Our clinics treat children who cannot walk unaided.
We need a battery-powered exoskeleton for both legs, with driven hip, knee and ankle; a therapist walks behind and keeps the balance.

1. Volume: 60 a year. Aim for a making cost of 18,000 euros each, with at most 10,000 euros of dedicated tooling in all.
2. Maker: a small machine shop with a sewing room. It has no moulding or press shop, and two fitters do all assembly.
3. Wearers: 120 to 140 cm tall, up to 35 kg. Hip to knee and knee to ankle each set from 295 to 345 mm, in steps of 5 mm or finer.
4. Pelvis: clear space between the hips set from 260 to 300 mm; hip axes shift 35 mm fore and aft; legs splay outward by 3°.
5. Travel from the straight leg: hip 95° forward and 15° back; knee 0 to 100°; ankle 12° up and 20° down. Every joint reaches 150°/s.
6. Strength with the heaviest child: hip 30 N m and knee 55 N m when rising from a seat; ankle 26 N m when standing on one leg.
7. The therapist has two handles; each takes 250 N forward or sideways.
8. Mass: at most 14 kg with battery.
9. Supply: 25.2 V, 2.5 hours at a mean of 56 W. It charges from our 29.4 V, 3 A charger, which has a 5.5 × 2.1 mm plug.
10. It passes a 700 mm doorway at every setting.
11. The therapist can stop it from behind with either hand. A stop or a lost supply must not drop the child, and she can then be let down on a seat even with a dead battery.
12. Muscle stimulation and EMG for both legs, to IEC 60601-1, isolated from the drives.
13. Indoor use, wiped with a damp cloth between children. Leg padding next to the skin comes out for washing.

# The design

**What the child's weight asks of each joint**

1. The heaviest child weighs 35 × 9.81 = 343 N. The ankle's 26 N m is that weight acting 76 mm ahead of its axis. The knee's 55 N m sizes the main drive. When the power goes, the brakes must hold these same torques.

**Where the drives sit**

2. Each drive sits on its own joint, outside the leg. The alternative is motors in the backpack with pull cables. At the knee, a 40 mm pulley radius means 55 / 0.04 = 1,375 N of cable tension, led across the hip and a telescope that changes length. That loses.

3. The drives are flat. At the widest setting a leg plane lies 190 mm from the middle, and the drive reaches 78 mm further. With the thigh longest, 4° of splay adds about 28 mm. That makes 2 × 296 = 592 mm. A coaxial gearmotor 120 mm long, where our cover is 59 mm high, would make it 714 mm and miss the doorway.

**One module for hip and knee**

4. Hip and knee share one module in two hands. It has a frameless 50 mm motor of 0.25 N m and a size 17 strain wave set of 120 to 1. At 70% efficiency it gives 0.25 × 120 × 0.7 = 21 N m continuously. Peaks are 7 A × 0.066 × 84 = 39 N m at the hip and 12.6 A × 0.066 × 84 = 70 N m at the knee, which is all that the reducer bears. A size 14 set bears 36 N m, hardly more than the hip's 35 with pelvis and pack, and it would add a second module for two fitters to learn.

5. One crossed roller bearing, 50 × 66 × 8 mm, carries the joint. With child and machine, 500 N, on one foot, 75 mm inboard of the bearing, the tilting moment is 500 × 0.075 = 38 N m. The equivalent load is 500 + 2 × 38 / 0.058 = about 1.8 kN, against a rating of 7.2 kN.

6. A spring-applied brake on the motor holds 0.7 × 120 = 84 N m, 1.5 times the knee's load from the child alone. Titanium stops on the upper brackets meet lugs on the link one degree past the range. A skirt on the cover closes the gap between them from outside.

**An ankle that stays thin**

7. The ankle uses the same motor with a size 14 set. Its cup is fixed and its ring is the output, so the ratio is 101. It gives 14 N m continuously, which is the reducer's limit, and 35 N m at peak; the reducer bears 36.

8. The 50 × 14 mm brake would thicken the 52 mm box to about 66 mm and put 130 g on each foot. Instead, a spring drives a solenoid's pin between three lugs on the rotor. The lugs come round every 120 / 101 = 1.2° of ankle travel. Their crown is meant to slip at 34 N m and so spare the reducer, but friction varies by more than the gap to 36, so the slip must be measured.

**Limbs that grow with the child**

9. Thigh and shank are telescopes with a round 16 mm bar of 7075, ground to size, in a slit sleeve with one M6 clamp screw. Pin holes lose: at 5 mm pitch, 6 mm holes would run into each other. At the full 84 N m the bar sees 84,000 / 400 = 210 MPa; a 12 mm bar would see about 495 MPa, near yield. At 360 mm, 56 mm of bar is still in the sleeve. A screw in a groove stops it from turning or falling out.

**A pelvis that fits and holds**

10. Two width bars slide in a beam behind the back. Each hip arm slides fore and aft in a sleeve, which also turns 4° for splay. The clear width between the hips runs from 236 to 336 mm.

11. The handles stand on the arms' rear ends. At the elbow's rim, 250 N × 109 mm = 27 N m gives 59 MPa in the 20 × 2 mm 6061 tube. At its 9 mm bolt hole, inside the elbow, even the full 250 N × 125 mm = 31 N m would give about 150 MPa, against a yield of about 275.

**Stopping without dropping her**

12. The stop button stands on the pack's rear face, midway between the handles, so either palm reaches it. Each of its two contacts alone cuts the drives and the brakes' own rail, and all six brakes close without a processor. A guarded button under the pack, held down, frees hips and knees; the ankles stay held. It draws on the battery, the charger or a 0.8 F reserve, which lasts an estimated 12 s.

**Supply, leads and electrodes**

13. The 25.2 V, 6 Ah pack holds 151 Wh, and 151 / 56 = 2.7 hours. A 4 mm aluminium plate stands between it and the child.

14. One cable loop per joint carries power, brake rail and data, with slack for bending and for the telescopes. At hip and knee the glands sit in plates screwed to the link, so no lead hangs on a cover.

15. The stimulator and EMG boards have two channels each, behind isolated converters and 8 mm of creepage. Their socket is keyed unlike the leg sockets.

**Making 60 a year without moulds**

- Links, brackets, arms, ankle boxes, carriers, beam: milled 7075 or 6061. Both hands come from one shape, mirrored.
- Gear housings, hubs, cups, caps: turned 7075 or 6061, then drilled.
- Shafts and brake crowns: turned 42CrMo4.
- Foot plates, back plate, cuff wings: cut by laser; thigh and shin wings are then rolled.
- Drive covers and pack shells: sintered PA12, painted. Four moulds at even 5,000 euros each would cost twice the tooling allowance.
- Pads, corset, straps: cut and sewn.
- Bought: motors, reducers, bearings, brakes, encoders, battery, buckles, connectors.

**Order of assembly and service**

1. Bond stators and rotors, then build each hip and knee module from its link outward, without the cover.
2. Build each ankle on its inner wall, close the lid and screw on the foot.
3. From the foot upward, slide in each bar, plug the loop from below, then fit cover and cuff.
4. Screw the beam to the back plate, add boards and battery, and close the pack.
5. Add width bars, carriers, sleeves, legs, handles and harness. Test every stop, brake and the release.

For service, a cover comes off by five screws with every lead still plugged. At the thigh the cuff comes off first, as it hides some of them. The foot sensors unplug under the insole, with the ankle box shut.

**Check against the brief**

1. Cost: not costed. Parts, labour and tooling must be priced against the 18,000 and 10,000 euros before release. The shared module, one motor type for six joints, and laser-cut and printed parts serve it.
2. Maker's limits: no part made here needs a mould or press tool. A broach for the hip arms' sleeves and the strain reliefs moulded on the ankles' cables are not costed. The two fitters' hours for 60 a year must be worked out.
3. Lengths: met, 285 to 360 mm, without steps, on a 5 mm scale.
4. Pelvis: met, with 236 to 336 mm clear, 42 mm fore and aft, and 4° of splay.
5. Travel: met, with hip 108° and 21°, knee −2 to 112°, ankle 15° and 25°. Speed: 170°/s at hip and knee and 200°/s at the ankle, or 170 with the size 17 set of item 6, unloaded at 24 V. At hip and knee 150°/s takes 2.62 × 120 × 0.066 = 21 V even unloaded, so the speed under load and on a low battery must be worked out from the windings' resistance, then tested.
6. Strength: peaks of 39, 70 and 35 N m exceed the targets. Pelvis and pack alone bring the hip's load to 30 × 40.6 / 35 = 35 N m and the knee's to 55 × 40.6 / 35 = 64 N m, so the knee's driver allows 12.6 A, where 10.5 A would give only 58 N m. At the knee the hip drives and thigh links come on top, so whether 70 is enough must still be worked out, and rising with the machine's own weight is to be tested. Standing on one leg asks more than the ankle's continuous 14 N m, so how long the motor can hold it is to be tested too. With the machine it asks up to 26 × (35 + 16) / 35 = 38 N m. That need is missed, as a size 14 set bears only 36, so the ankle needs size 17 in a wider and thicker box, which gives 7.5 A × 0.066 × 121 × 0.7 = 42 N m.
7. Handles: at most about 150 MPa in the tube; the clamped settings are to be tested at 250 N.
8. Mass: missed. Pelvis and pack come to about 5.6 kg and each leg to 5.2 kg, 16 kg in all. Links, brackets and arms weigh only about 2.8 kg together, so all aluminium parts must be made thinner and their stresses worked out anew; should that save less than 2 kg and what the wider rims and larger ankles add, can the clinics take a heavier machine?
9. Supply: 2.5 hours are not shown. The 2.7 hours hold for new cells, filled and drained completely, and the charging diode keeps them a little below full. The usable charge, also of aged cells, must be worked out; the mean draw is to be tested. The charger suits the seven cells, 7 × 4.2 = 29.4 V, and its plug the pack's socket.
10. Doorway: met, 592 mm.
11. Stop and release: missed at the ankle. The brakes hold 84, 84 and 34 N m, above the 30, 55 and 26 N m of item 6. With the machine's weight, the ankle's brake would slip on one leg at 38 N m, and all the more with her whole weight on the ball of that foot. Its crown needs a stiffer disc spring that holds child and machine there, 51 × 9.81 × 0.118 = 59 N m, and its slip is to be tested against the size 17 set's 70. The reserve's time is to be tested.
12. Stimulation and EMG: provided; IEC 60601-1 to be tested.
13. Cleaning: the leg liners come out. At its sides the pack's upper shell stands about 3 mm clear of the lower one, so a strip cut from 2 mm rubber sheet closes the seam. The vents under the pack stay open, so the cloth must be wrung out.

Trade-offs I accept, except the open stops:
- The ankle gives no full push-off. Child and machine on the ball of the foot, 118 mm ahead, need 59 N m against 42 even with size 17, so the gait is flat-footed.
- The hip and knee stops are open toward the leg, so hands stay on the loops or handles while it walks. A wider rim on each hip arm and knee bracket must cover the gap there at every angle. It would hide three screws of each cover, so new places for these must be worked out.
- The width is set only with the leg supported.

The model that follows doesn't yet have the larger ankles with their stiffer disc springs, the thinner aluminium parts or the wider rims. I release it only once all are in, the open sums and tests bear it out and the clinics have accepted any weight above 14 kg.

design.py (build123d, millimetres) builds the pieces and their assembly, and ends with product, the parts list, where each made piece names the folder of its shop programs. Its other words: bodies: what moves as one, the first standing still; joins: how the copies of a body hold; joints: a tree, each at 0 in the pose drawn; stops: copies that meet at the end of a range; couples: gears, screws, belts and cables; cables: drawn only; order: each copy with the way it comes from, and how far; show: about six seconds of the product at work; carries: the load of its use; yearly: how many are made in a year; spec: the ratings, loads, sizes and flows of such a product; drives: what moves each axis; tools: tool points with their payload; balances: it walks, flies, swims or balances. Part 1 of 5:

FILE: design.py
"""Paediatric lower-limb exoskeleton: two legs with driven hip, knee and ankle on an adjustable pelvic frame."""

import functools
import math
from collections import defaultdict, namedtuple

from build123d import *


# ---- Skeleton. The wearer faces -x, and her left leg is at -y.
LEG_Y = 155  # from the middle to the plane of the telescopes
ANKLE_HEIGHT, SHANK, THIGH = 63, 323, 288
SHANK_LEAN, PELVIS_LEAN = 11.5, 5  # forward; the thigh stands upright
LENGTH_RANGE = (285, 360)  # of thigh and shank
WIDTH_RANGE, DEPTH_RANGE, TILT = (-15, 35), (-38, 4), 4
HIP_RANGE, KNEE_RANGE, ANKLE_RANGE = (-21, 108), (-2, 112), (-25, 15)  # flexion, from the straight leg
WEARER, FOOT_LOAD = 35, 2.1  # kg: the heaviest child, and her shank and foot, which a swinging leg carries
STANCE = {"hip": 30, "knee": 55, "ankle": 26}  # N m under the heaviest child: hip and knee as she rises from a seat, the ankle as she stands on one leg
HANDLE_LOAD = 250  # N, from the therapist
SHIM = 0.15  # friction shims, under the flexsplines and the tilt flanges
KNEE_X = -SHANK * math.sin(math.radians(SHANK_LEAN))
KNEE_HEIGHT = ANKLE_HEIGHT + SHANK * math.cos(math.radians(SHANK_LEAN))
HIP_HEIGHT = KNEE_HEIGHT + THIGH

# ---- Hip and knee module. Z runs outward from the link's outer face, the link hangs along -Y, and hand A bends toward +X.
HEAD_R, COVER_LENGTH, COVER_HEIGHT, COVER_WALL = 43, 149, 59, 2.5
COVER_WAIST, COVER_TAIL, COVER_CORNER, COVER_CROWN, COVER_EDGE = 35, 30.5, 20, 500, 6  # half widths and radii
COVER_LEAN = 13  # the tail's wall leans in on the side that the joint bends to
COVER_SCREWS = [(-27, -39), (-18, -44), (27, -39), (-20, -138), (20, -138)]
INLET, OUTLET = (17, -60, 15), (-3, -COVER_LENGTH, 15)  # seats of the cable glands
GLAND_PLATE, GLAND_WALL, GLAND_FOOT, GLAND_SCREWS = 23, 3, (14, 2.5), [(-8, -11), (8, -11)]  # width, thickness, the foot's depth and height
PLATE, RING_R, LUG_R = 8, 40, 50
LUG_FLEX, LUG_EXTEND = -30, 177  # angles of the lugs' striking faces
BAR_Z, SLEEVE, SLEEVE_TOP, SLEEVE_END = -19, 24, -54, -206
SLEEVE_FLOOR, GUIDE_Y = -73, -186
CLAMP_SCREW, CLAMP_LUG, CLAMP_SEAT = (18, -191), 29, 3  # place, the lug's reach, depth of the head's seat
SLIT, SAW_R, SAW_AT = 1.5, 40, (45, -195)
CUFF_Y, CUFF_SCREW_X, CUFF_SCREW_GAP = -100, 20, 18
CHEEK_R, CHEEK_THICK, CHEEK_END, CHEEK_SCREWS = 31, 8, -76, [(-7, -69), (7, -69)]
CHEEK_BOSS = (22, 2)  # over the encoder: radius and height
CHEEK_DOWELS, CHEEK_WAY, CHEEK_WAY_D = [(-8.3, -62), (8.3, -62)], (0, -62), 10  # the encoder's plug passes the way
ENCODER_D, ENCODER_THICK, ENCODER_PCD = 36, 4, 28
BEARING_D, BEARING_OD, BEARING_WIDTH, BEARING_Z = 50, 66, 8, -6  # slim crossed roller bearing
BEARING_LEDGE, NIP = 62, 0.03  # both seats are cut that much shorter than the measured rings, so that the screws clamp them
SEAL_D, SEAL_OD, SEAL_WIDTH, SEAL_TOP = 55, 63, 5, 8.5
HOUSING_R, HOUSING_HEIGHT, HOUSING_PCD, SPLINE_Z = 39, 28.5, 72, 15
HUB_BOTTOM, HUB_PCD = -14.4, 36
CUP_R, CUP_FLANGE, CUP_TOP, CAP_THICK, CAP_SPIGOT, CAP_PCD = 31.5, 32.5, 39.7, 1.8, 1.3, 56
O_RING_GROOVE = (0.8, 1.3)  # depth and width, for a cord of 1
STATOR_Z, LOWER_BEARING_Z, UPPER_BEARING_Z, WAVE_GAP = 26, 8.6, 32.5, 0.5  # the last is a wave washer's fitted height
HUB_SCREW_SEAT, LEAD_NOTCH = 3.2, (10, 5.5)
DRIVER_Y, STANDOFF, TALL_STANDOFF, BOARD = -105, 6, 20, 1.6
BRACKET, BRACKET_R, BRACKET_EDGE, BRACKET_FLOOR, NECK_TOP = 20, 52, 3, 6, 78  # thickness, radius under the stop, edge radius
HUB_POCKET, KNEE_POCKET, HIP_POCKET = (33, 6.5, 13), (180, 180), (220, 180)  # lightening: radius, width and depth; where it begins and its arc
BUFFER_AT, BUFFER, BUFFER_ARM = (-47, -149), (22, 12), 3  # behind each thigh: its place, diameter and height, and its arm's thickness
BUFFER_SCREW = (-26, -122)  # the arm's other screw shares a thread with a post of the driver
STOP_R, STOP_THICK, STOP_SCREW_R = (42, 50), 5, 46
STOP_SKIRT = (51, 53, 2)  # on each cover, round the gap between stop and lugs: its radii, and its roof's thickness
KNEE_STOP_SCREWS, KNEE_STOP_HEAD, HIP_STOP_SCREWS = (104, 116, 128, 140), 147, (87, 107, 127, 147)  # angles
BAR_D, BAR_LENGTH, BAR_FOOT, BAR_PIN = 16, 174, 36, 46  # foot and pin: from the joint below
BAR_TICKS, TICK_R = range(80, 161, 5), 1  # from the joint below; the ticks are round and shallow, so that no crack starts in them
bar_tick = lambda y: 0.1 if y % 10 else 0.2  # depth; the deeper ones come out longer

# ---- Reducers, motor and brake, by their data sheets
Reducer = namedtuple("Reducer", "od width pcd screws length teeth_d boss boss_thick bore output_pcd rise hub shaft ratio")
Motor = namedtuple("Motor", "od length gap_d gap bore rim slots poles")
Brake = namedtuple("Brake", "od height pcd seat hub hub_height bore")
REDUCER_17, REDUCER_14 = Reducer(60, 6.5, 54, 12, 32.5, 43.18, 27.2, 3, 10, 19, 4.6, 18.8, 8, 120), Reducer(50, 6, 44, 6, 28.5, 35.56, 23, 2.4, 11, 17, 4, 14.6, 6, 100)
MOTOR, BRAKE = Motor(50, 16, 35, 0.6, 26, 1.6, 18, 20), Brake(50, 14, 44, 9, 10, 4, 6)
STACK, OVERHANG, FLANGE, FLAT = 8, 2, 0.8, 0.4  # length of the laminations, the magnets' reach past them for the Hall sensors, the rotor's stop flange, depth of the shafts' flats
HALL_ARC, HALL_THICK = (-135, -45), 1.2
TORQUE_CONSTANT, MOTOR_TORQUE, BRAKE_TORQUE, EFFICIENCY = 0.066, 0.25, 0.7, 0.7  # N m an ampere; N m; N m; of the reducers
BRAKE_WATTS, BRAKE_ROOM = 10, 0.7  # to open it; its gap under the cover
PEAK_AMPS = {"hip": 7, "knee": 12.6, "ankle": 7.5}  # in the windings
REDUCER_TORQUES = {17: (31, 70), 14: (14, 36)}  # N m: the mean that each size bears, and its repeated peak

# ---- Ankle. Z runs outward from the box's inner face, Y up from the axis, and the left one has +X to the rear.
BOX_R, BOX_FLOOR, BOX_THICK, ANKLE_CHEEK, LID = 33, -54, 52, 16, 3
LEVER_Z, LEVER_THICK, LEVER_R, LEVER_TOP = 20, 22, 28.4, 56
FELT, FELT_GAP, FELT_D = 2, 1.6, (52.8, 58)  # a ring on each face of the lever keeps the grease in and the dirt out
GEAR_ROOM_R, GEAR_ROOM_TOP, WIRE_ROOM_R, CUP_ROOM = 29.4, LEVER_Z + LEVER_THICK / 2 + FELT_GAP, 26, 38
ANKLE_BEARING_D, ANKLE_BEARING_OD, ANKLE_BEARING_WIDTH, ANKLE_BEARING_Z = 50, 61, 5, 5  # two of them, side by side
RETAINER_D, RETAINER_THICK = (36.4, 54), 2.5
ANKLE_SPLINE_Z, ANKLE_STATOR_Z, POST_BEARING_Z, LID_BEARING_Z, SCALE_Z = 23, 34.2, 16.5, 45.3, 24
BOARD_ROOM_X, BOARD_ROOM_Y, BOARD_ROOM_FLOOR, ANKLE_BOARD_Y = 23.5, (-52, -37.5), 3, -48.4
PLUG_ROOM_Y, PLUG_ROOM_FLOOR, PLUG_ROOM_EAR = -29, 36, 9  # over the board, at its edge and at its sides
STATOR_WALL, PLUG_ROWS = 1.5, (-1.9, 1.1)  # the plugs' wires bend in a room that reaches up to the stator's wall; the supply plug's rows, from its middle
GUARD_R, GUARD_Z, LEAD_WAY, PILOT, HALL_TURN = (12.8, 17.3), 44.8, (45, 240, 1.2), 2.2, 30  # the lid's ring over the rotor; the supply's way round it: start, arc and depth
SUMP_Y, DRAIN_X, DRAIN_D = -33.5, 10, 3  # what runs in at the lever's slot runs out here
LID_SCREWS = [(-28, -6), (-27.5, -47), (27.5, -47), (24.6, 14.2)]
LOCK_R, LOCK_ANGLE = 15.6, -47  # nearer the axis, over the brake's pin
LOCK_LENGTH, LOCK_TURN, LOCK_RING = 3, 180, (4.2, 7.5, 0.2)
# The ankle's brake: a spring drives a pin between the lugs of a crown, which a disc spring clamps to the rotor's hub
SOLENOID, SOLENOID_R, SOLENOID_WATTS = (13, 8, 6), 23.9, 3  # its size, and its front's distance from the axis
PIN_D, PIN_Z, PIN_STROKE, PIN_GUIDE = 2.5, 47.7, 2, (17.9, 7)  # the guide's reach and width
CROWN_R, CROWN_Z, CROWN_WEB, CROWN_LUGS, CROWN_LUG = (9, 12.4), (40.6, 48.6), 1.5, 3, 4
DISC_SPRING, DISC_SPRING_FREE, DISC_FITTED = (8.2, 16, 0.4), 0.9, 0.55  # DIN 2093 C 16: at 150 N the crown slips at 0.34 N m, which is 34 N m at the ankle
STEM_D, CIRCLIP, CIRCLIP_GROOVE = 8, 0.8, (7.6, 0.9)  # DIN 471
VENT, INLET_X, INLET_WIDTH, INLET_Y = (-6, 11), 16, (9, 6.5), (19, 28, 37)  # the inlet's wedge: widths inside and outside; its foot, neck and tip
ANKLE_CHEEK_SCREWS, ANKLE_DOWELS = [(x, y) for x in (-27.5, 27.5) for y in (-24, -39)], [(-28, -31.5), (28, -31.5)]
FOOT_SCREWS = [(x, z) for x in (-27.5, 27.5) for z in (9, 36)]  # two in the cheek and two in the housing
SOLE_WAY, SOLE_WAY_D = (0, -43), 9  # the sensors' plug passes it

# ---- Foot, the left one: x and z as in the product, y inward from the leg plane
TREAD, FOOT_PLATE, INSOLE, TOE_X = 4, 5, 2, -160
SOLE = [(-197, 34, 30), (-135, 13, 120), (-42, 10, 12), (-34, -33, 4), (34, -33, 4), (34, 18, 20), (46, 50, 40), (40, 92, 32), (-50, 97, 200), (-140, 99, 90), (-195, 84, 22)]  # x, y, corner radius
LUG_X, LUG_Y, LUG_SIZE, LUG_EYE, LUG_SCREW_GAP = -54, (17, 93), (18, 6, 19), 13, 10
HEEL_CENTRE, HEEL_R, HEEL_WALL, HEEL_HEIGHT, HEEL_SPAN = (6, 58), 36, 8, 14, 58
SOLE_SENSORS = [(4, 58), (-118, 58)]
SOLE_WINDOW, SOLE_SOCKET = (-55, 58, 36, 12), (9, 7, 3)  # the sensors are plugged under the arch: x, y, length and width
FOOT_SLOTS = [(-114, y, 70, 13) for y in (36, 79)]  # lightening
INSTEP_LEAN, INSTEP_RISE, INSTEP_KEEPER = 38, 26, (72, 14, 50)  # the keeper: where it begins along the pad, its width and its length

# ---- Pelvis, in its own frame: X back from the hip axis, Y across, Z up
ARM_Z, ARM_HEIGHT, ARM_END = 22, 24, 170
ARM_TICKS, ARM_TICK, TICK_DEPTH = (64, 74, 84, 94), 10, 0.25  # places, length, depth
SLEEVE_WAY = (BRACKET + 0.1, ARM_HEIGHT + 0.1, 2.5)  # the arm slides in it: width, height, corner radius
RING_FRONT, RING_REAR, RING_D, TILT_D, TILT_PCD, TILT_FLANGE = (101, 119), (142, 165), 46, 34, 40, 3
DEPTH_LOCK_X, HANDLE_X, ELBOW_D, ELBOW_END = 130.5, 189, 32, 206
ELBOW_DOWELS = [(-4.5, -8), (4.5, -8)]  # across and up from the bolt
HANDLE_D, HANDLE_WALL, HANDLE_FOOT, HANDLE_TOP, GRIP_LENGTH = 20, 2, 12, 210, 126
CARRIER_WIDTH, CARRIER_TOP, CARRIER_NOSE, CARRIER_ROUND, SIDE_PLATE = 28, 82, (52, 128), 16, 2
SIDE_SCREWS = [(107, 52.5), (133, 52.5), (160, 52.5), (119, 64), (130, 76)]
WIDTH_BAR, WIDTH_BAR_AT, WIDTH_BAR_LENGTH, WIDTH_BAR_SEAT, WIDTH_BAR_EDGE = (24, 22), (147, 65), 129, 19, 3
WIDTH_BAR_SCREWS, WIDTH_CLAMPS = (141, 153), (80, 108)
BEAM_X, BEAM_Z, BEAM_LENGTH = (123, 165), (48, 88), 244
BEAM_SCREWS = [(y, z) for y in (-70, -25, 25, 70) for z in (57, 79)]
BACK_PLATE, BACK_PAD, HARNESS_SCREW = 4, 10, (45, 281)
CORSET_SCREWS, BUTTON_SHANK, BUTTON_FLANGE = [(y, z) for y in (-22, 22) for z in (44, 176)], 11, (20, 1.8)
BACK = [(60, 20, 20), (90, 48, 10), (90, 256, 20), (62, 295, 12)]  # one half: y, z, corner radius
PLATE_TAIL, PAD_TAIL, BACK_SLOT = (58, -35, 20), (56, -85, 20), (46, 8, 284)  # only the soft pad hangs on behind the thighs; the slot's length, width and height
PACK_WALL, PACK_SEAM, SIDE_SEAM = 2.5, (126, 128), (5, 1.2, 0.8)  # the side panels' upright seam: from their rear edge, its width and depth
LAMPS_X, LAMPS, LAMPS_FLANGE = 166, (28, 6, 8), (32, 10, 1.2)  # on the roof, where the therapist looks down on them
# Rows of the backpack: z, half width and depth of the side panel, half width and depth of the rear flat
PACK_UPPER = [(128, 91, 196, 46, 213), (252, 91, 191, 46, 210), (268, 70, 174, 36, 188)]
PACK_LOWER = [(4, 60, 190, 40, 206), (88, 86, 187, 46, 212), (126, 86, 195, 46, 212)]
UPPER_SCREWS, LOWER_SCREWS = [(y, z) for y in (-84, 84) for z in (140, 240)], [(-79, 120), (79, 120), (-54, 11), (54, 11)]
LEG_SOCKET, SOCKET_FLANGE, SOCKET_HOLES, POWER_BUTTON_Z = (150, 107), 26, 9.5, 114
STOP_BUTTON, STOP_PAD = (213, 0, 156), (36, 2.5)  # between the handles, where either palm strikes it; the flat seat's diameter and wall
STOP_RIB, STOP_RIB_Z = [(BEAM_X[0], 82.5, 0), (183, 82.5, 8), (194, 40, 20)], (138, 143)  # under the button, it carries a palm's blow round to the back plate; one half of its free edge
CHARGE_SOCKET, ELECTRODE_SOCKET, PACK_VENTS = (150, -28), (150, 8), range(-24, 25, 8)  # a cell that fails vents down and away from the child
RELEASE_BUTTON, RELEASE_D = (148, 40), 12  # under the pack, where nothing knocks it; held down, it frees hips and knees
RESERVE = (54, 11, 62)  # the capacitors that free them when the battery has tripped
BATTERY, BATTERY_Z, BATTERY_PAD, BATTERY_SEAT = (42, 132, 67), 212, 5, 3.4  # the pad as cut and as squeezed
CAGE_SCREWS = [(y, BATTERY_Z + z) for y in (-45, 45) for z in (-40, 40)]
POWER_BOARD_Z, STIMULATOR_Z, EMG_Z, BARRIER_Z = 131, 60, 70, 80  # the barrier parts the wearer's circuits from the rest

# ---- Circuit boards: size, fixing holes and plugs, about the board's middle
BATTERY_VOLTS, SUPPLY_AMPS = 25.2, {"hip": 6, "knee": 6, "ankle": 3}  # the most that each driver lets itself draw from its leg's rail
LEG_AMPS = sum(SUPPLY_AMPS.values())
GH, XH, MICRO_FIT, XT60 = 7.3, 10, 17.6, 27  # heights of the plugs, mated
Board = namedtuple("Board", "size holes plugs")
grid = lambda x, y: [(i * x, j * y) for i in (-1, 1) for j in (-1, 1)]
JOINT_DRIVER = Board((50, 54), grid(19, 23), {"motor": (0, 21, MICRO_FIT), "hall": (-20.5, 11.5, GH), "angle": (20.5, 12.5, GH), "brake": (20.5, 2, GH), "in": (17.5, -10.5, MICRO_FIT), "out": (-17.5, -10.5, MICRO_FIT)})
ANKLE_DRIVER = Board((44, 44.6), [], {"motor": (0, -18, MICRO_FIT), "hall": (-13.5, -18, GH), "in": (14.4, -17.3, MICRO_FIT), "angle": (17.8, -4, GH), "sole": (-17.8, -4, GH), "brake": (-17.8, 5, GH)})
POWER_BOARD = Board((140, 66), [*grid(66, 29), (0, -29), (0, 29)], {"battery": (0, 13, XT60), "left": (-60, 13, MICRO_FIT), "right": (60, 13, MICRO_FIT), "stop": (-24, 3, XH), "switch": (18, 3, XH),
                                                                   "charge": (-60, -2, XH), "logic": (-20, -27, GH), "therapy": (20, -27, XH), "release": (60, -5, XH), "reserve": (38, -27, XH)})
MAIN_BOARD = Board((110, 56), grid(51, 24), {"logic": (-22, -23, GH), "therapy": (22, -23, GH), "emg": (35, -23, GH), "lamps": (-20, 23, GH)})
STIMULATOR_POSTS = [(y, z) for y in (-48, 48) for z in (55, 81)]
STIMULATOR = Board((106, 80), [(y, z - STIMULATOR_Z) for y, z in STIMULATOR_POSTS], {"supply": (-12, 35, XH), "data": (24, 35, GH), "leads": (0, -24, XH)})
EMG_BOARD = Board((106, 52), [(y, z - EMG_Z) for y, z in STIMULATOR_POSTS], {"data": (30, 22, GH), "leads": (0, -21, GH)})

# ---- Cuffs: X forward from the link, Y inward from the pad's outer face, Z along the leg
Cuff = namedtuple("Cuff", "flat r height buckle tongue eye wing spare", defaults=(0,))  # the oval, the buckle's angle on it, tongue's size, the strap's screw, wing's height, the ladder's spare end
THIGH_CUFF = Cuff(36, 53, 118, 70, (84, 62), 22, 56, 68)  # it lets out from a girth of 355 to 460
SHIN_CUFF = Cuff(28, 47, 58, 125, (76, 42), 44, 50)
ANKLE_CUFF = Cuff(18, 40, 48, 125, (66, 40), 24, 36)
CUFF_BACK, CUFF_OFFSET, ANKLE_CUFF_OFFSET, ANKLE_CUFF_Y = 6, 28, 22, 67
WING, WING_NOSE, WING_SCREWS, CLAMP_HEIGHT, CUFF_CLAMP_X = 5, 0.7, [(-7, 0), (7, 0)], 20, -19
pad_screws = lambda cuff: [(0, side * (cuff.wing / 2 - 9)) for side in (-1, 1)]
SHELL_ARC, SHELL_TIP, SHELL_LAP = 100, 28, 22  # the wings of thigh and shin go on round the back as shells: their arc, the tip's height, and how far the band lies on it
SHELL_SCREWS = [(-1, 0), (7, -6.5), (7, 6.5)]
UNDERLAP = (20, 110, 64, -18)  # it lies under the gap of a thigh cuff that is let out: its seam, length, width and height
BUCKLE_PEG, SLEEVE_NUT = (-10, 4, 3), (6.5, 3, 14, 1)  # the peg's place, diameter and length; the nut's barrel and head
PIPING, PIPING_SINK = (4.5, 1), 0.4  # the tape round the edge of tongues and instep pads: width and thickness
HOOK_TAPES = {"Thigh": (20, 36, 26, -43), "Shin": (50, 32, 18, 19)}  # where each begins round the cuff, its length, width and height
THIGH_SLANT, HEEL_TAB = (56, 18), 22  # how far the thigh pad's upper and lower edge drop; rise of the ankle pad's back
PAD, LINER, TONGUE, WEBBING, WEBBING_WIDTH, LADDER, LADDER_WIDTH = 3, 5, 5, 1.5, 25, 2, 18

# ---- Corset and harness, in the pelvis's frame
CORSET_SIZE, CORSET_R, CORSET_Z, CORSET_THICK, BINDING = (172, 216), 72, (32, 197), 4, 10
TENSION_Z, CHEST_Z, CHEST_TURN, SHOULDER_WIDTH = {"Lower tension strap": 88, "Tension strap": 152}, 313, 30, 46
FLAP_REACH, FLAP_HEIGHT = (75, 35), 145  # before and behind the corset's opening
CORSET_PANEL = (140, 44)  # a panel between two upright seams on each side: where it begins round the corset, and its width
LADDER_BARS, SPARE, SLIDER = (12, 23), 50, (33, 32)  # a ladder lock's middle bar and nose, from its fixed bar; the free end of each strap in one; the chest strap's slider
WEBBING_BITE = 0.3  # ladder locks and sliders pinch the webbing by so much
HAND_LOOP_Z, HAND_LOOP_LEAN, HAND_LOOP_LENGTH, EYE_R = 295, 40, 112, 2.4
# The left shoulder strap: its corners, and the way that each stretch faces
SHOULDER_PATH = [(123, -45, 271), (123, -47, 318), (98, -82, 374), (34, -88, 384), (-20, -84, 350), (-20, -84, 256), (2, -109.5, 205), (52, -109.5, 155)]
SHOULDER_FACING = [(1, 0, 0), (9, 0, 4), (1.5, -2, 10), (-5, -3.5, 8), (-math.cos(math.radians(CHEST_TURN)), -math.sin(math.radians(CHEST_TURN)), 0), (-9, -5.2, 0), (0, -1, 0)]
SHOULDER_BENDS = [25, 42, 50, 32, 30, 9]

PITCH = {2.5: 0.45, 3: 0.5, 4: 0.7, 5: 0.8, 6: 1, 8: 1.25}
CLEARANCE = {2.5: 2.9, 3: 3.4, 4: 4.5, 5: 5.5, 6: 6.6, 8: 9}
COUNTERSINK = 2.24  # head of ISO 10642, in thread diameters
UP = (Align.CENTER, Align.CENTER, Align.MIN)


# ================================================================ Features that many pieces share


def polar(r, angle):
    return r * math.cos(math.radians(angle)), r * math.sin(math.radians(angle))


def bolt_circle(pcd, count, first=0):
    return [polar(pcd / 2, first + 360 * k / count) for k in range(count)]


def on_top(z, points=((0, 0),)):
    """Places on a face that looks along +Z."""
    return [Pos(x, y, z) for x, y in points]


def underneath(z, points=((0, 0),)):
    """Places on a face that looks along -Z."""
    return [Pos(x, y, z) * Rot(180, 0, 0) for x, y in points]


def facing(way, *points):
    """Places whose Z looks that way."""
    return [Plane(origin=point, z_dir=way).location for point in points]


def broken(profile):
    """Corner points of a lathe profile; a third number chamfers that corner."""
    points = []
    for before, here, after in zip(profile[-1:] + profile[:-1], profile, profile[1:] + profile[:1]):
        corner = Vector(here[:2])
        for other in (before, after) if len(here) > 2 else ():
            points.append(tuple(corner + (Vector(other[:2]) - corner).normalized() * here[2])[:2])
        if len(here) == 2:
            points.append(here)
    return points


def lathe(profile):
    """The face to revolve about Z, from (radius, z) corners."""
    return Face(Wire.make_polygon([(r, 0, z) for r, z in broken(profile)]))


def cut_round(places, profile):
    with Locations(*places):
        add(Solid.revolve(lathe(profile), 360, Axis.Z), mode=Mode.SUBTRACT)


def drilled(places, d, depth, lead=0):
    """Plain holes with a flat floor, and a lead-in chamfer if one is given."""
    mouth = [(d / 2 + lead, 0), (d / 2, -lead)] if lead else [(d / 2, 0)]
    cut_round(places, [(0, 0), *mouth, (d / 2, -depth), (0, -depth)])


def reamed(places, d, depth, lead=0.3):
    """Blind H7 holes; the drill has gone 1 further."""
    cut_round(places, [(0, 0), (d / 2 + lead, 0), (d / 2, -lead), (d / 2, -depth), (d / 2 - 0.15, -depth), (d / 2 - 0.15, -depth - 1), (0, -depth - 1)])


def tapped(places, d, depth):
    """Blind threads; the tap drill goes three pitches further."""
    core, floor = (d - PITCH[d]) / 2, -depth - 3 * PITCH[d]
    cut_round(places, [(0, 0), (d / 2, 0), (d / 2, -depth), (core, -depth), (core, floor), (0, floor - core * math.tan(math.radians(20)))])


def countersunk(places, d, depth):
    head, hole = COUNTERSINK * d / 2, CLEARANCE[d] / 2
    cut_round(places, [(0, 0), (head, 0), (hole, hole - head), (hole, -depth), (0, -depth)])


def counterbored(places, d, seat_d, seat, depth):
    cut_round(places, [(0, 0), (seat_d / 2, 0), (seat_d / 2, -seat), (CLEARANCE[d] / 2, -seat), (CLEARANCE[d] / 2, -depth), (0, -depth)])


def nearest(shapes, *points):
    return [min(shapes, key=lambda shape: (shape.center() - Vector(point)).length) for point in points]


def outline(corners):
    """A face from (x, y, corner radius)."""
    with BuildSketch() as sketch:
        Polygon(*[corner[:2] for corner in corners], align=None)
        for x, y, r in corners:
            if r:
                fillet(nearest(sketch.vertices(), (x, y)), r)
    face = sketch.face()
    return face if face.normal_at().Z > 0 else -face


def sector(r0, r1, first, last):
    with BuildSketch() as sketch:
        with BuildLine():
            outer = CenterArc((0, 0), r1, first, last - first)
            if r0:
                inner = CenterArc((0, 0), r0, first, last - first)
                Line(outer @ 0, inner @ 0)
                Line(outer @ 1, inner @ 1)
            else:
                Polyline(outer @ 1, (0, 0), outer @ 0)
        make_face()
    face = sketch.face()
    return face if face.normal_at().Z > 0 else -face


def raised(face, z0, z1, mode=Mode.ADD):
    """Extrudes a face of the XY plane from one height to another."""
    return extrude(Pos(0, 0, z0) * face, amount=z1 - z0, dir=(0, 0, 1), mode=mode)


def block(x, y, z, mode=Mode.ADD):
    """A box between two values on each axis."""
    with Locations((sum(x) / 2, sum(y) / 2, sum(z) / 2)):
        Box(abs(x[1] - x[0]), abs(y[1] - y[0]), abs(z[1] - z[0]), mode=mode)


def level(part, z):
    """The largest flat face at that height."""
    return max((face for face in part.faces().filter_by(Plane.XY) if abs(face.center().Z - z) < 1e-4), key=lambda face: face.area)


def scribed(start, end, normal, depth=TICK_DEPTH):
    """A tick, cut by a 60 degree engraver."""
    plane = Plane(origin=start, x_dir=normal, z_dir=Vector(end) - Vector(start))
    half = depth * math.tan(math.radians(30))
    extrude(plane * Face(Wire.make_polygon([(0, -half), (0, half), (-depth, 0)])), amount=(Vector(end) - Vector(start)).length, dir=plane.z_dir, mode=Mode.SUBTRACT)


def inserts_in(places):
    """Pockets for M3 heat-set inserts."""
    drilled(places, 4, 7.5)


# ================================================================ Straps and pads: flat strips, bent along a track

Track = namedtuple("Track", "start heading steps")  # a step is a length, or (angle to the left, radius)
Strap = namedtuple("Strap", "track thick width lift holes rim", defaults=(0, (), 0))  # lies to the right of its track; width may be a function that gives both edges; a hole is (length, height, diameter); rim: only so much of the edge is left


def length_of(*steps):
    return sum(math.radians(abs(step[0])) * step[1] if isinstance(step, tuple) else step for step in steps)


def along(track, s, right=0):
    """The place at length s on a track: X is its heading."""
    here = Pos(*track.start) * Rot(0, 0, track.heading)
    for step in track.steps:
        share = min(s, length_of(step))
        if isinstance(step, tuple):
            centre = math.copysign(step[1], step[0])
            here *= Pos(0, centre) * Rot(0, 0, math.degrees(share / centre)) * Pos(0, -centre)
        else:
            here *= Pos(share, 0)
        s -= share
    return here * Pos(s, -right)


def portion(track, first, last, before=0, after=()):
    """A part of a track, with a straight lead before it and further steps after it."""
    steps, s = [before] if before else [], 0
    for step in track.steps:
        share = min(last, s + length_of(step)) - max(first, s)
        if share > 1e-6:
            steps.append((step[0] * share / length_of(step), step[1]) if isinstance(step, tuple) else share)
        s += length_of(step)
    start = along(track, first) * Pos(-before, 0)
    return Track(tuple(start.position)[:2], start.orientation.Z, steps + list(after))


def through(points, radii):
    """A track through corner points, rounded as far as the radii and the room allow."""
    legs = [Vector(b) - Vector(a) for a, b in zip(points, points[1:])]
    headings = [math.degrees(math.atan2(leg.Y, leg.X)) for leg in legs]
    steps, used = [], 0
    for leg, following, old, new, radius in zip(legs, legs[1:], headings, headings[1:], radii):
        turn = (new - old + 180) % 360 - 180
        slope = math.tan(math.radians(abs(turn) / 2))
        r = min(radius, (leg.length - used - 1) / slope, following.length / 2 / slope)
        steps += [leg.length - used - r * slope, (turn, r)]
        used = r * slope
    return Track(points[0], headings[0], steps + [legs[-1].length - used])


def strap(spec):
    track, sides = spec.track, (spec.lift, spec.lift + spec.thick)
    total = length_of(*track.steps)
    with BuildPart() as part:
        if callable(spec.width):
            count, sections = max(16, round(total / 9)), []
            for k in range(count + 1):
                low, high = spec.width(k / count)
                corners = [(0, -sides[0], low), (0, -sides[1], low), (0, -sides[1], high), (0, -sides[0], high)]
                sections.append(along(track, total * k / count) * Face(Wire.make_polygon(corners)))
            loft(sections)
        else:
            with BuildSketch():
                with BuildLine():
                    for k, step in enumerate(track.steps):
                        for side in sides:
                            a, b, c = (along(track, length_of(*track.steps[:k]) + share * length_of(step), side).position for share in (0, 0.5, 1))
                            ThreePointArc(a, b, c) if isinstance(step, tuple) else Line(a, c)
                    for s in (0, total):
                        Line(*(along(track, s, side).position for side in sides))
                make_face()
            extrude(amount=spec.width / 2, both=True)
        if spec.rim:
            add(strap(window_of(spec)), mode=Mode.SUBTRACT)
        for s, z, d in spec.holes:
            drilled([along(track, s, sides[1] + 0.5) * Pos(0, 0, z) * Rot(90, 0, 0)], d, spec.thick + 1)
    return part.part


def window_of(spec):
    """What is cut out of a strap that is only a rim."""
    total = length_of(*spec.track.steps)

    def edges(u):
        low, high = spec.width((spec.rim + u * (total - 2 * spec.rim)) / total)
        return low + spec.rim, high - spec.rim
    return Strap(portion(spec.track, spec.rim, total - spec.rim), spec.thick + 1, edges, spec.lift - 0.5)


def piping_of(pad):
    return Strap(pad.track, PIPING[1], pad.width, pad.lift + pad.thick - PIPING_SINK, rim=PIPING[0])


def buckle_holes(s):
    """For the stud and the peg of a ratchet buckle that stands at that length."""
    return [(s, 0, SLEEVE_NUT[0]), (s + BUCKLE_PEG[0] + 0.5, 0, BUCKLE_PEG[1] + 0.5)]


def oval(width):
    """Edges of a pad with rounded ends."""
    def edges(u):
        half = width / 2 * (1 - 0.62 * abs(2 * u - 1) ** 4)
        return -half, half
    return edges


def cuff_track(cuff):
    """Twice round the leg, from the rear end of the flat that lies on the wing."""
    return Track((-CUFF_BACK, 0), 0, [cuff.flat, (180, cuff.r)] * 4)


def cuff_marks(cuff):
    """Where the tongue begins and ends on the track, and the length of one turn."""
    middle = cuff.flat + math.radians(cuff.buckle) * cuff.r
    return middle - cuff.tongue[0] / 2, middle + cuff.tongue[0] / 2, 2 * (cuff.flat + math.pi * cuff.r)


def pad_of(cuff, slant=(0, 0), tab=0):
    """The pad opens under the tongue. A slanted one stands lower on the inner side of the leg, and a tab rises at the back."""
    first, _, turn = cuff_marks(cuff)
    track = portion(cuff_track(cuff), first + 16, first + 15 + turn)

    def edges(u):
        x, y, _ = along(track, u * length_of(*track.steps)).position
        inward, back = y / (2 * cuff.r), max(0, (-x - CUFF_BACK) / cuff.r)
        return -cuff.height / 2 + slant[0] * inward ** 2 - tab * back ** 4, cuff.height / 2 + slant[1] * inward * (2 - inward)
    holes = [(turn + CUFF_BACK + x - first - 16, z, CLEARANCE[4]) for x, z in pad_screws(cuff)]
    return Strap(track, PAD, edges if any(slant) or tab else cuff.height, -PAD, holes)


def liner_of(pad):
    return pad._replace(thick=LINER, lift=-PAD - LINER, holes=())


def tongue_of(cuff):
    first, last, _ = cuff_marks(cuff)
    return Strap(portion(cuff_track(cuff), first + 4, last, before=4), TONGUE, oval(cuff.tongue[1]), 0, buckle_holes(cuff.tongue[0] / 2))


def band_of(cuff):
    """Webbing from the tongue round the back of the leg, sewn to the pad. Where there is a shell, it climbs on to its tip and is screwed there."""
    _, last, turn = cuff_marks(cuff)
    if cuff is ANKLE_CUFF:
        return Strap(portion(cuff_track(cuff), last, turn - 14), WEBBING, WEBBING_WIDTH)
    bend, outer = 6, cuff.r + WING
    climb = math.acos((cuff.r - bend) / (outer - bend))
    steps = ((outer - bend) * math.sin(climb), (math.degrees(climb), bend), (math.degrees(SHELL_LAP / outer), outer))
    track = portion(cuff_track(cuff), last, turn - (math.radians(SHELL_ARC) + climb) * cuff.r, after=steps)
    return Strap(track, WEBBING, WEBBING_WIDTH, 0, [(length_of(*track.steps) - SHELL_LAP / 2, 0, CLEARANCE[5])])


def band_screw(cuff, lift=0):
    """Its place on the shell's outer face."""
    track = band_of(cuff).track
    return along(track, length_of(*track.steps) - SHELL_LAP / 2, lift) * Rot(90, 0, 0)


def shell_of(cuff):
    """A wing with its shell, from the tip behind the leg to the nose before the link."""
    arc, flat = math.radians(SHELL_ARC) * cuff.r, CUFF_BACK + cuff.eye + 11
    *_, turn = cuff_marks(cuff)

    def edges(u):
        half = cuff.wing / 2 - (cuff.wing - SHELL_TIP) / 2 * max(0, 1 - u * (arc + flat) / arc) ** 2
        return -half, half
    return Strap(portion(cuff_track(cuff), turn - arc, turn, after=(flat,)), WING, edges)


def underlap_of(cuff):
    (seam, length, width, _), opening = UNDERLAP, cuff_marks(cuff)[0] + 15
    return Strap(portion(cuff_track(cuff), opening - seam, opening + length), PAD, oval(width), 1 - 2 * PAD - LINER)


def hook_tape_of(cuff, size):
    first, length, width, _ = HOOK_TAPES[size]
    return Strap(portion(cuff_track(cuff), first, first + length), WEBBING, width)


def buckle_place(centre, r, angle):
    """On a tongue of that inner radius, pressed 1 into it: X along the ladder, Z outward."""
    return Pos(*centre) * Rot(0, 0, angle) * Pos(0, 1 - r - TONGUE) * Rot(90, 0, 0)


def ladder_track(lead, centre, r, angle, bend=26):
    """From its screw over the points of the lead, round the leg and through the buckle."""
    entry, tail = (tuple((buckle_place(centre, r, angle) * Pos(x, 0, 2)).position)[:2] for x in (-36, 34))
    last = Vector(lead[-1]) - Vector(centre)
    first = math.degrees(math.atan2(last.X, -last.Y))
    bulge = [tuple(Vector(centre) + Vector(polar(r + 9, (first + angle - 32) / 2 - 90)))[:2]] if len(lead) > 1 and angle - first > 85 else []
    return through([*lead, *bulge, entry, tail], (14, bend, bend))


def cuff_centre(cuff):
    return cuff.flat - CUFF_BACK, cuff.r


def cuff_ladder(cuff):
    track = ladder_track([(cuff.eye - 9, -WING), (cuff.eye + 21, -WING)], cuff_centre(cuff), cuff.r, cuff.buckle)
    turn = (60, 16)  # a spare end curls in, and lies along the band
    return track._replace(steps=[*track.steps, turn, 12, (math.degrees((cuff.spare - length_of(turn, 12)) / (cuff.r + 2)), cuff.r + 2)]) if cuff.spare else track


def eye(r=EYE_R, slope=24, tail=8):
    """Steps that fold a webbing's end outward round a bar, and lay it back on itself to be sewn."""
    outer, rise = r + WEBBING, 1 - math.cos(math.radians(slope))
    drop = (2 * r - 0.05 - (outer + 4) * rise) / math.sin(math.radians(slope))
    return (-180 - slope, outer), drop, (slope, 4), tail


def bar_in(spec, r=EYE_R):
    """The middle of the bar that lies in a strap's eye: X onward, Z outward."""
    return along(spec.track, length_of(*spec.track.steps[:-4]), WEBBING + r) * Rot(90, 0, 0)


def instep_edges(u):
    half = 10 + 16 * math.sin(math.pi * u ** 0.62) ** 2 + 5 * math.sin(math.pi * u) + 3 * (1 - u)
    return -half, half


INSTEP_R, INSTEP_START, INSTEP_BUCKLE = (LUG_Y[1] - LUG_Y[0] + LUG_SIZE[1]) / 2, 32, 78
INSTEP_CENTRE = (INSTEP_RISE, INSTEP_R)
INSTEP_TRACK = portion(Track((INSTEP_RISE, 0), 0, [(180, INSTEP_R), INSTEP_RISE + 10]), math.radians(INSTEP_START) * INSTEP_R, 999)
INSTEP_PAD = Strap(INSTEP_TRACK, TONGUE, instep_edges, 0, [(length_of(*INSTEP_TRACK.steps) - 10, 0, 6), *buckle_holes(math.radians(INSTEP_BUCKLE - INSTEP_START) * INSTEP_R)])
KEEPER = Strap(portion(INSTEP_TRACK, INSTEP_KEEPER[0], sum(INSTEP_KEEPER[:2])), WEBBING, INSTEP_KEEPER[2], TONGUE)
THIGH_PAD, SHIN_PAD, ANKLE_PAD = pad_of(THIGH_CUFF, THIGH_SLANT), pad_of(SHIN_CUFF), pad_of(ANKLE_CUFF, tab=HEEL_TAB)

CORSET_REAR = BEAM_X[0] - BACK_PLATE - BACK_PAD
CORSET_FLATS = [size - 2 * CORSET_R for size in CORSET_SIZE]
CORSET_CORNER = length_of((90, CORSET_R))
CORSET_TURN = 2 * sum(CORSET_FLATS) + 4 * CORSET_CORNER
CORSET_TRACK = Track((CORSET_REAR, CORSET_FLATS[1] / 2), 90, [(90, CORSET_R), CORSET_FLATS[0], (90, CORSET_R), CORSET_FLATS[1]] * 4)
CORSET_OPENING = 2.7 * CORSET_CORNER + sum(CORSET_FLATS)
CORSET_HOLES = [(CORSET_TURN - CORSET_FLATS[1] / 2 + y - CORSET_OPENING, z - sum(CORSET_Z) / 2, BUTTON_SHANK) for y, z in CORSET_SCREWS]
CORSET = Strap(portion(CORSET_TRACK, CORSET_OPENING, CORSET_OPENING + CORSET_TURN - 1), CORSET_THICK, CORSET_Z[1] - CORSET_Z[0], -CORSET_THICK, CORSET_HOLES)
CORSET_FLAP = Strap(portion(CORSET_TRACK, CORSET_OPENING - FLAP_REACH[0], CORSET_OPENING + FLAP_REACH[1]), WEBBING, FLAP_HEIGHT, -CORSET_THICK - WEBBING)
CORSET_BINDING = Strap(portion(CORSET_TRACK, 25, CORSET_TURN - CORSET_FLATS[1] - 25), WEBBING, BINDING)
SIDE_PANEL = Strap(portion(CORSET_TRACK, CORSET_PANEL[0], sum(CORSET_PANEL)), 1, CORSET_Z[1] - CORSET_Z[0] - 2 * BINDING - 1, -0.4)
D_RING_WIRE = 3.5
TENSION_STRAP, LOWER_TENSION_STRAP = (Strap(portion(CORSET_TRACK, 25, corners * CORSET_CORNER + CORSET_FLATS[0], after=(22, *eye(D_RING_WIRE / 2))), WEBBING, WEBBING_WIDTH) for corners in (1.72, 1.46))

BUCKLE_BARS = (-29.4, 16.4)  # of the 25 mm side-release buckle, from the mouth of its socket
CHEST_REACH = -SHOULDER_PATH[4][1] - WEBBING * SHOULDER_FACING[4][1] - (BUCKLE_BARS[1] - BUCKLE_BARS[0]) / 2
CHEST_BEND = Track((-14, 0), 0, [36, (CHEST_TURN, 25)])
CHEST_RUN = (Rot(0, 0, -CHEST_TURN) * along(CHEST_BEND, length_of(*CHEST_BEND.steps))).position.X
CHEST_STRAP = Strap(CHEST_BEND._replace(steps=[*CHEST_BEND.steps, CHEST_REACH - CHEST_RUN, *eye()]), WEBBING, WEBBING_WIDTH)
CHEST_TAIL = Strap(CHEST_BEND._replace(steps=[*CHEST_BEND.steps, CHEST_REACH - CHEST_RUN, *eye(tail=CHEST_REACH - CHEST_RUN - 12.4), (-CHEST_TURN, 25 + 2 * WEBBING), 4]), WEBBING, WEBBING_WIDTH)
HANGER = Strap(Track((0, 0), 0, [12, (-HAND_LOOP_LEAN, 12), 24, *eye()]), WEBBING, WEBBING_WIDTH)
LOOP_R = 10
LOOP_SPREAD = math.degrees(math.asin((LOOP_R - EYE_R) / HAND_LOOP_LENGTH))
LOOP_SIDE = HAND_LOOP_LENGTH * math.cos(math.radians(LOOP_SPREAD))
HAND_LOOP = Strap(portion(Track(polar(EYE_R, -90 - LOOP_SPREAD), -LOOP_SPREAD, [LOOP_SIDE, (180 + 2 * LOOP_SPREAD, LOOP_R), LOOP_SIDE, (180 - 2 * LOOP_SPREAD, EYE_R), 19.9]), 20, 999), WEBBING, 20)

# first, last: (stretch of the shoulder path, share of it); loops: the length of the end that is laid back, at the first and at the last
Ribbon = namedtuple("Ribbon", "first last width thick lift loops", defaults=((0, 0),))
LOOP_LEAD, LADDER_LOCKS = 2, ((2, 0.62), (5, 0.2))  # the shoulder strap ends in a ladder lock on the shoulder and in one over the corset
beyond = lambda k, share, sense: (k, share + sense * (LADDER_BARS[0] + 2 * LOOP_LEAD) / math.dist(*SHOULDER_PATH[k:k + 2]))
BACK_WEBBING = Ribbon((0, 0), beyond(*LADDER_LOCKS[0], -1), WEBBING_WIDTH, WEBBING, 0, (0, SPARE))
SHOULDER_WEBBING = Ribbon(*LADDER_LOCKS, WEBBING_WIDTH, WEBBING, 0, (8, 8))
SIDE_WEBBING = Ribbon(beyond(*LADDER_LOCKS[1], 1), (6, 1), WEBBING_WIDTH, WEBBING, 0, (SPARE, 0))
SHOULDER_PAD = Ribbon((1, 0.3), (5, 0.45), SHOULDER_WIDTH, TONGUE, -TONGUE)
loop_of = lambda tail: Strap(Track((0, 0), 0, [LOOP_LEAD, *eye(slope=40, tail=tail)]), WEBBING, WEBBING_WIDTH)


def stretch(k, share=0):
    """The plane of one straight stretch of the shoulder strap: X along it, Z outward."""
    a, b = Vector(SHOULDER_PATH[k]), Vector(SHOULDER_PATH[k + 1])
    way, face = (b - a).normalized(), Vector(SHOULDER_FACING[k])
    return Plane(origin=a + (b - a) * share, x_dir=way, z_dir=face - way * face.dot(way))


def rulings(spec):
    """Lines across a strap that twists, as (left point, right point, normal): one list for each fold, and one for each end."""
    def end(k, share):
        plane = stretch(k, share)
        return [(*(plane.origin + plane.y_dir * side * spec.width / 2 for side in (1, -1)), plane.z_dir)]

    folds = []
    for k in range(spec.first[0], spec.last[0]):
        old, new, r = stretch(k, 1), stretch(k + 1), SHOULDER_BENDS[k]
        axis, angle = old.z_dir.cross(new.z_dir).normalized(), old.z_dir.get_angle(new.z_dir)
        setback = r * math.tan(math.radians(angle / 2))
        centre = old.origin - axis.cross(old.z_dir) * setback - old.z_dir * r

        def offset(plane, side, reach):
            onward, edge = axis.cross(plane.z_dir), plane.y_dir * side * spec.width / 2
            return (edge + plane.x_dir * (reach - edge.dot(onward)) / plane.x_dir.dot(onward)).dot(axis)

        folds.append([])
        for share in (0, 0.25, 0.5, 0.75, 1):
            normal = old.z_dir.rotate(Axis((0, 0, 0), axis), angle * share)
            ends = [centre + normal * r + axis * ((1 - share) * offset(old, side, -setback) + share * offset(new, side, setback)) for side in (1, -1)]
            folds[-1].append((*ends, normal))
    return [end(*spec.first), *folds, end(*spec.last)]


def ribbon(spec):
    low, high = spec.lift, spec.lift + spec.thick
    groups = [[Face(Wire.make_polygon([a + n * low, b + n * low, b + n * high, a + n * high])) for a, b, n in group] for group in rulings(spec)]
    loops = [stretch(*end).location * Rot(0, 0, turn) * Rot(-90, 0, 0) * strap(loop_of(tail)) for end, turn, tail in zip((spec.first, spec.last), (180, 0), spec.loops) if tail]
    with BuildPart() as part:
        for before, group in zip(groups, groups[1:]):
            loft([before[-1], group[0]], ruled=True, clean=False)
            if len(group) > 1:
                loft(group, clean=False)
        for loop in loops:
            add(loop, clean=False)
    return part.part


# ================================================================ Hip and knee module

BRACKET_Z = (BAR_Z - BRACKET / 2, BAR_Z + BRACKET / 2)
SLEEVE_Z = (BAR_Z - SLEEVE / 2, BAR_Z + SLEEVE / 2)
HOUSING_SCREWS, HUB_SCREWS, CAP_SCREWS = bolt_circle(HOUSING_PCD, 8, 22.5), bolt_circle(HUB_PCD, 8, 22.5), bolt_circle(CAP_PCD, 4, 45)
ENCODER_SCREWS = bolt_circle(ENCODER_PCD, 3, 90)
DRIVER_POSTS = [(x, DRIVER_Y + y) for x, y in JOINT_DRIVER.holes]
spline_screws = lambda reducer: bolt_circle(reducer.pcd, reducer.screws)
output_screws = lambda reducer: bolt_circle(reducer.output_pcd, 6)
cup_bottom = lambda reducer: reducer.rise + reducer.width - reducer.length  # under the circular spline's seat
rotor_top = lambda stator_z: stator_z + STACK + OVERHANG
GLAND_SEATS = [Plane(origin=INLET, x_dir=(0, 1, 0), z_dir=(1, 0, 0)).location, Plane(origin=OUTLET, x_dir=(1, 0, 0), z_dir=(0, -1, 0)).location]  # Y up, Z out of the cover
gland_screws = lambda seat: [seat * Pos(x, GLAND_FOOT[1] - INLET[2], z) * Rot(-90, 0, 0) for x, z in GLAND_SCREWS]
BRAKE_Z, BRAKE_SCREWS = CUP_TOP + CAP_THICK, bolt_circle(BRAKE.pcd, 3, 90)
FLEX_Z, ANKLE_FLEX_Z = SPLINE_Z + cup_bottom(REDUCER_17), ANKLE_SPLINE_Z + cup_bottom(REDUCER_14)

def module_plan(head_r, inset=0, lean=0):
    """Round head and tapering tail, of link and cover."""
    waist, tail, end = COVER_WAIST - inset, COVER_TAIL - inset, inset - COVER_LENGTH
    with BuildSketch() as plan:
        with Locations(Rot(0, 0, -90)):
            Circle(head_r - inset)
        Polygon((-waist, 0), (-tail, end), (tail - lean, end), (waist, 0), align=None)
        fillet(nearest(plan.vertices(), (-waist, -25), (waist, -25)), 40 + inset)
        fillet(plan.vertices().group_by(Axis.Y)[0], COVER_CORNER - inset)
    return plan.face()


@functools.cache
def make_link_a():
    half = SLEEVE / 2
    with BuildSketch() as plate:
        add(module_plan(RING_R))
        Polygon((0, 0), (30, -50), polar(LUG_R, LUG_FLEX - 10), polar(LUG_R, LUG_FLEX), align=None)
        Polygon((0, 0), polar(LUG_R, LUG_EXTEND), polar(LUG_R, LUG_EXTEND + 16), (-30, -36), align=None)
        fillet(nearest(plate.vertices(), polar(RING_R, LUG_FLEX), polar(RING_R, LUG_EXTEND), (33.6, -45), (-34, -31)), 2.6)
    sleeve = [(-half, SLEEVE_TOP, 5), (-half, SLEEVE_END, 2), (16, SLEEVE_END, 6), (CLAMP_LUG, SLEEVE_END + 8, 7), (CLAMP_LUG, SLEEVE_END + 24, 8), (half, SLEEVE_END + 46, 12), (half, SLEEVE_TOP, 5)]
    with BuildPart() as link:
        raised(plate.face(), -PLATE, 0)
        raised(outline(sleeve), *SLEEVE_Z)
        chamfer(level(link, SLEEVE_Z[0]).outer_wire().edges(), 1.5)
        cut_round(on_top(0), [(0, 0), (BEARING_OD / 2 + 0.4, 0), (BEARING_OD / 2, -0.4), (BEARING_OD / 2, BEARING_Z), (BEARING_LEDGE / 2, BEARING_Z), (BEARING_LEDGE / 2, -PLATE), (0, -PLATE)])
        raised(outline([(-13, -75, 6.5), (-13, -132, 6.5), (13, -132, 6.5), (13, -75, 6.5)]), -5, 0, Mode.SUBTRACT)  # lightening
        reamed(facing((0, -1, 0), (0, SLEEVE_END, BAR_Z)), BAR_D, SLEEVE_FLOOR - SLEEVE_END, 0.6)
        with BuildSketch(Plane.XY.offset(BAR_Z)):  # the slitting saw's path
            with Locations((SAW_AT[0], SAW_AT[1] - 30)):
                SlotCenterToCenter(60, 2 * SAW_R, rotation=90)
        extrude(amount=SLIT / 2, both=True, mode=Mode.SUBTRACT)
        counterbored(on_top(SLEEVE_Z[1], [CLAMP_SCREW]), 6, 11, CLAMP_SEAT, half)
        drilled(underneath(SLEEVE_Z[0], [CLAMP_SCREW]), 6, half)
        drilled(underneath(SLEEVE_Z[0], [(0, GUIDE_Y)]), 4, half)
        drilled(on_top(0, HOUSING_SCREWS + DRIVER_POSTS + [BUFFER_SCREW]), 3, PLATE)
        drilled(on_top(0, [(x, CUFF_Y + y) for x, y in grid(CUFF_SCREW_X, CUFF_SCREW_GAP / 2)]), 5, PLATE)
        drilled(on_top(0, [CHEEK_WAY]), CHEEK_WAY_D, -SLEEVE_Z[0])
        tapped([place * Pos(0, 0, -GLAND_FOOT[1]) for seat in GLAND_SEATS for place in gland_screws(seat)], 3, 6.5)
        reamed(underneath(SLEEVE_Z[0], CHEEK_DOWELS), 3, 4.5)
        countersunk(underneath(-PLATE, COVER_SCREWS), 3, PLATE)
        tapped(underneath(SLEEVE_Z[0], CHEEK_SCREWS), 4, 9)
    return link.part


def make_link_b():
    return mirror(make_link_a(), Plane.YZ)


def cover_body(inset):
    """Drafted walls under a crowned face."""
    with BuildPart() as body:
        loft([module_plan(HEAD_R, inset), Pos(0, 0, 60) * module_plan(HEAD_R, inset + 2, COVER_LEAN)], ruled=True)
        with Locations((0, -5, COVER_HEIGHT - COVER_CROWN)):
            Sphere(COVER_CROWN - inset, rotation=(90, 0, 0), mode=Mode.INTERSECT)
        fillet(body.faces().filter_by(GeomType.SPHERE)[0].outer_wire().edges(), COVER_EDGE - inset)
    return body.part


@functools.cache
def make_cover_a():
    x, y, z = INLET
    ears = [  # over the two stop lugs: the tip, and where the ear runs into the wall
        ([(-30, 14), polar(54, LUG_EXTEND + 4), polar(54, LUG_EXTEND + 15), (-28, -38)], [(-30, 8), (-39, 3), (-37.5, -12), (-28, -22)]),
        ([(28, -44), polar(52, LUG_FLEX - 10), polar(52, LUG_FLEX), (30, -10)], [(26, -34), (31.5, -32), (33.5, -20), (28, -12)])]
    with BuildSketch() as web:  # it ties the second boss to the first
        SlotArc(Edge.make_line(*COVER_SCREWS[:2]), 6)
    with BuildPart() as cover:
        add(cover_body(0))
        for tip, root in ears:
            loft([Face(Wire.make_polygon([(*p, height) for p in points])) for points, height in ((tip, 0), (tip, 17), (root, 47))], ruled=True)
        add(cover_body(COVER_WALL), mode=Mode.SUBTRACT)
        drilled(underneath(BRAKE_Z), BRAKE.od + 3, BRAKE.height + BRAKE_ROOM)  # room for the brake's rim
        (inner, outer, roof), ends = STOP_SKIRT, (LUG_FLEX - 5, LUG_EXTEND + 8)  # the skirt runs from ear to ear, and keeps fingers out of the stop
        raised(sector(HEAD_R - 1, outer, *ends), 0, roof)
        raised(sector(inner, outer, *ends), -PLATE, roof)
        add(cover_body(0) & Solid.make_box(30, 31, z + 15.5).moved(Pos(x - COVER_WALL, y - 15.5, 0)))
        block((x, 60), (y - 13, y + 13), (0, z + 13), Mode.SUBTRACT)  # the inlet's gland lies in this recess
        with Locations(*[seat * Pos(0, -z / 2 + GLAND_PLATE / 4, -GLAND_WALL) for seat in GLAND_SEATS]):  # it comes down over the gland plates, and no lead hangs on it
            Box(GLAND_PLATE + 0.5, z + GLAND_PLATE / 2 + 0.5, 3 * GLAND_WALL, mode=Mode.SUBTRACT)
        with Locations(*on_top(0, COVER_SCREWS)):
            Cylinder(4.8, 9, align=UP)
        raised(web.face(), 0, 9)
        inserts_in(underneath(0, COVER_SCREWS))
    return cover.part


def make_cover_b():
    return mirror(make_cover_a(), Plane.YZ)


def make_gland_plate():  # about the gland's seat: Y up, Z out of the cover
    half, floor, (depth, height) = GLAND_PLATE / 2, -INLET[2], GLAND_FOOT
    with BuildPart() as plate:
        block((-half, half), (floor, half), (-GLAND_WALL, 0))
        extrude(Plane.XZ.offset(-floor) * outline([(-half, 0, 0), (-half, -depth, 3), (half, -depth, 3), (half, 0, 0)]), amount=height, dir=(0, 1, 0))
        drilled(on_top(0), 16.2, GLAND_WALL)
        drilled(gland_screws(Pos()), CLEARANCE[3], height)
    return plate.part


BUFFER_ARM_SCREWS = [BUFFER_SCREW, DRIVER_POSTS[0]]


def make_buffer_arm():
    with BuildSketch() as plan:
        SlotArc(Edge.make_line(*BUFFER_ARM_SCREWS), 9)
        SlotArc(Edge.make_line(Vector(BUFFER_SCREW) + Vector(1.5, -5.5), BUFFER_AT), 12)
    with BuildPart() as arm:
        raised(plan.face(), 0, BUFFER_ARM)
        drilled(on_top(BUFFER_ARM, BUFFER_ARM_SCREWS), CLEARANCE[3], BUFFER_ARM)
        drilled(on_top(BUFFER_ARM, [BUFFER_AT]), CLEARANCE[4], BUFFER_ARM)
    return arm.part


def make_gear_housing():
    bore, gland, ledge = REDUCER_17.od / 2, REDUCER_17.od / 2 + O_RING_GROOVE[0], HOUSING_HEIGHT - O_RING_GROOVE[1]
    with BuildPart() as housing:
        revolve(lathe([(BEARING_OD / 2, 0, 0.4), (HOUSING_R, 0, 0.4), (HOUSING_R, HOUSING_HEIGHT, 0.4), (gland, HOUSING_HEIGHT, 0.3), (gland, ledge),
                       (bore, ledge, 0.3), (bore, SPLINE_Z), (23, SPLINE_Z), (23, SEAL_TOP), (SEAL_OD / 2, SEAL_TOP),
                       (SEAL_OD / 2, BEARING_Z + BEARING_WIDTH - NIP, 0.3), (BEARING_OD / 2, BEARING_Z + BEARING_WIDTH - NIP)]), Axis.Z)
        drilled(on_top(HOUSING_HEIGHT, HOUSING_SCREWS), CLEARANCE[3], HOUSING_HEIGHT)
        drilled(on_top(HOUSING_HEIGHT, bolt_circle(91, 8)), 22, HOUSING_HEIGHT - 7)  # scallops save weight
        drilled(on_top(SPLINE_Z, spline_screws(REDUCER_17)), 3, SPLINE_Z - SEAL_TOP)
    return housing.part


HUB_TOP = FLEX_Z - SHIM


def make_output_hub():
    bore, seat, shoulder, top = REDUCER_17.bore / 2, BEARING_D / 2 - 0.005, BEARING_Z + BEARING_WIDTH, SEAL_TOP - 0.5
    with BuildPart() as hub:
        revolve(lathe([(bore, HUB_BOTTOM), (seat, HUB_BOTTOM, 0.6), (seat, shoulder), (SEAL_D / 2, shoulder), (SEAL_D / 2, top, 0.8), (22.5, top, 0.3), (22.5, HUB_TOP), (bore, HUB_TOP, 0.3)]), Axis.Z)
        cut_round(on_top(HUB_TOP), [(REDUCER_17.boss / 2, 0), (22, 0), (22, -1), (REDUCER_17.boss / 2, -1)])  # room for the cup's diaphragm
        drilled(underneath(HUB_BOTTOM, HUB_SCREWS), 4, HUB_TOP - HUB_BOTTOM)
        counterbored(underneath(HUB_BOTTOM, output_screws(REDUCER_17)), 3, 6, HUB_SCREW_SEAT, HUB_TOP - HUB_BOTTOM)
    return hub.part


def bearing_post(reducer, bottom, spigot, od, z, thread):
    """It stands in a flexspline's cup, centres and clamps it, and carries the shaft's inner bearing at that height."""
    pilot, r, face, seat, top = reducer.bore / 2 - 0.01, reducer.boss / 2, bottom + reducer.boss_thick, od / 2, z + 5
    with BuildPart() as post:
        revolve(lathe([(0, bottom - spigot), (pilot, bottom - spigot, 0.3), (pilot, face), (r, face, 0.4), (r, top, 0.4), (seat, top, 0.3), (seat, z), (seat - 1, z), (seat - 1, z - 5), (0, z - 5)]), Axis.Z)
        tapped(underneath(face, output_screws(reducer)), 3, thread)
    return post.part


def make_joint_post():
    return bearing_post(REDUCER_17, FLEX_Z, 4, 16, LOWER_BEARING_Z, 9)


def make_motor_cup():
    spigot, foot, bore, (width, depth) = REDUCER_17.od / 2 - 0.015, STATOR_Z - 1, MOTOR.od / 2 + 0.025, LEAD_NOTCH
    with BuildPart() as cup:
        revolve(lathe([(bore - 1, foot), (spigot, foot, 0.3), (spigot, HOUSING_HEIGHT), (HOUSING_R, HOUSING_HEIGHT, 0.4), (HOUSING_R, CUP_FLANGE, 0.4), (CUP_R, CUP_FLANGE),
                       (CUP_R, CUP_TOP), (bore, CUP_TOP, 0.4), (bore, STATOR_Z), (bore - 1, STATOR_Z)]), Axis.Z)
        block((-width / 2, width / 2), (-CUP_R - 1, -20), (CUP_TOP - depth, CUP_TOP), Mode.SUBTRACT)  # the leads are potted in this notch, which keeps the grease in
        drilled(on_top(CUP_FLANGE, HOUSING_SCREWS), CLEARANCE[3], CUP_FLANGE - HOUSING_HEIGHT)
        tapped(on_top(CUP_TOP, CAP_SCREWS), 2.5, 7)
    return cup.part
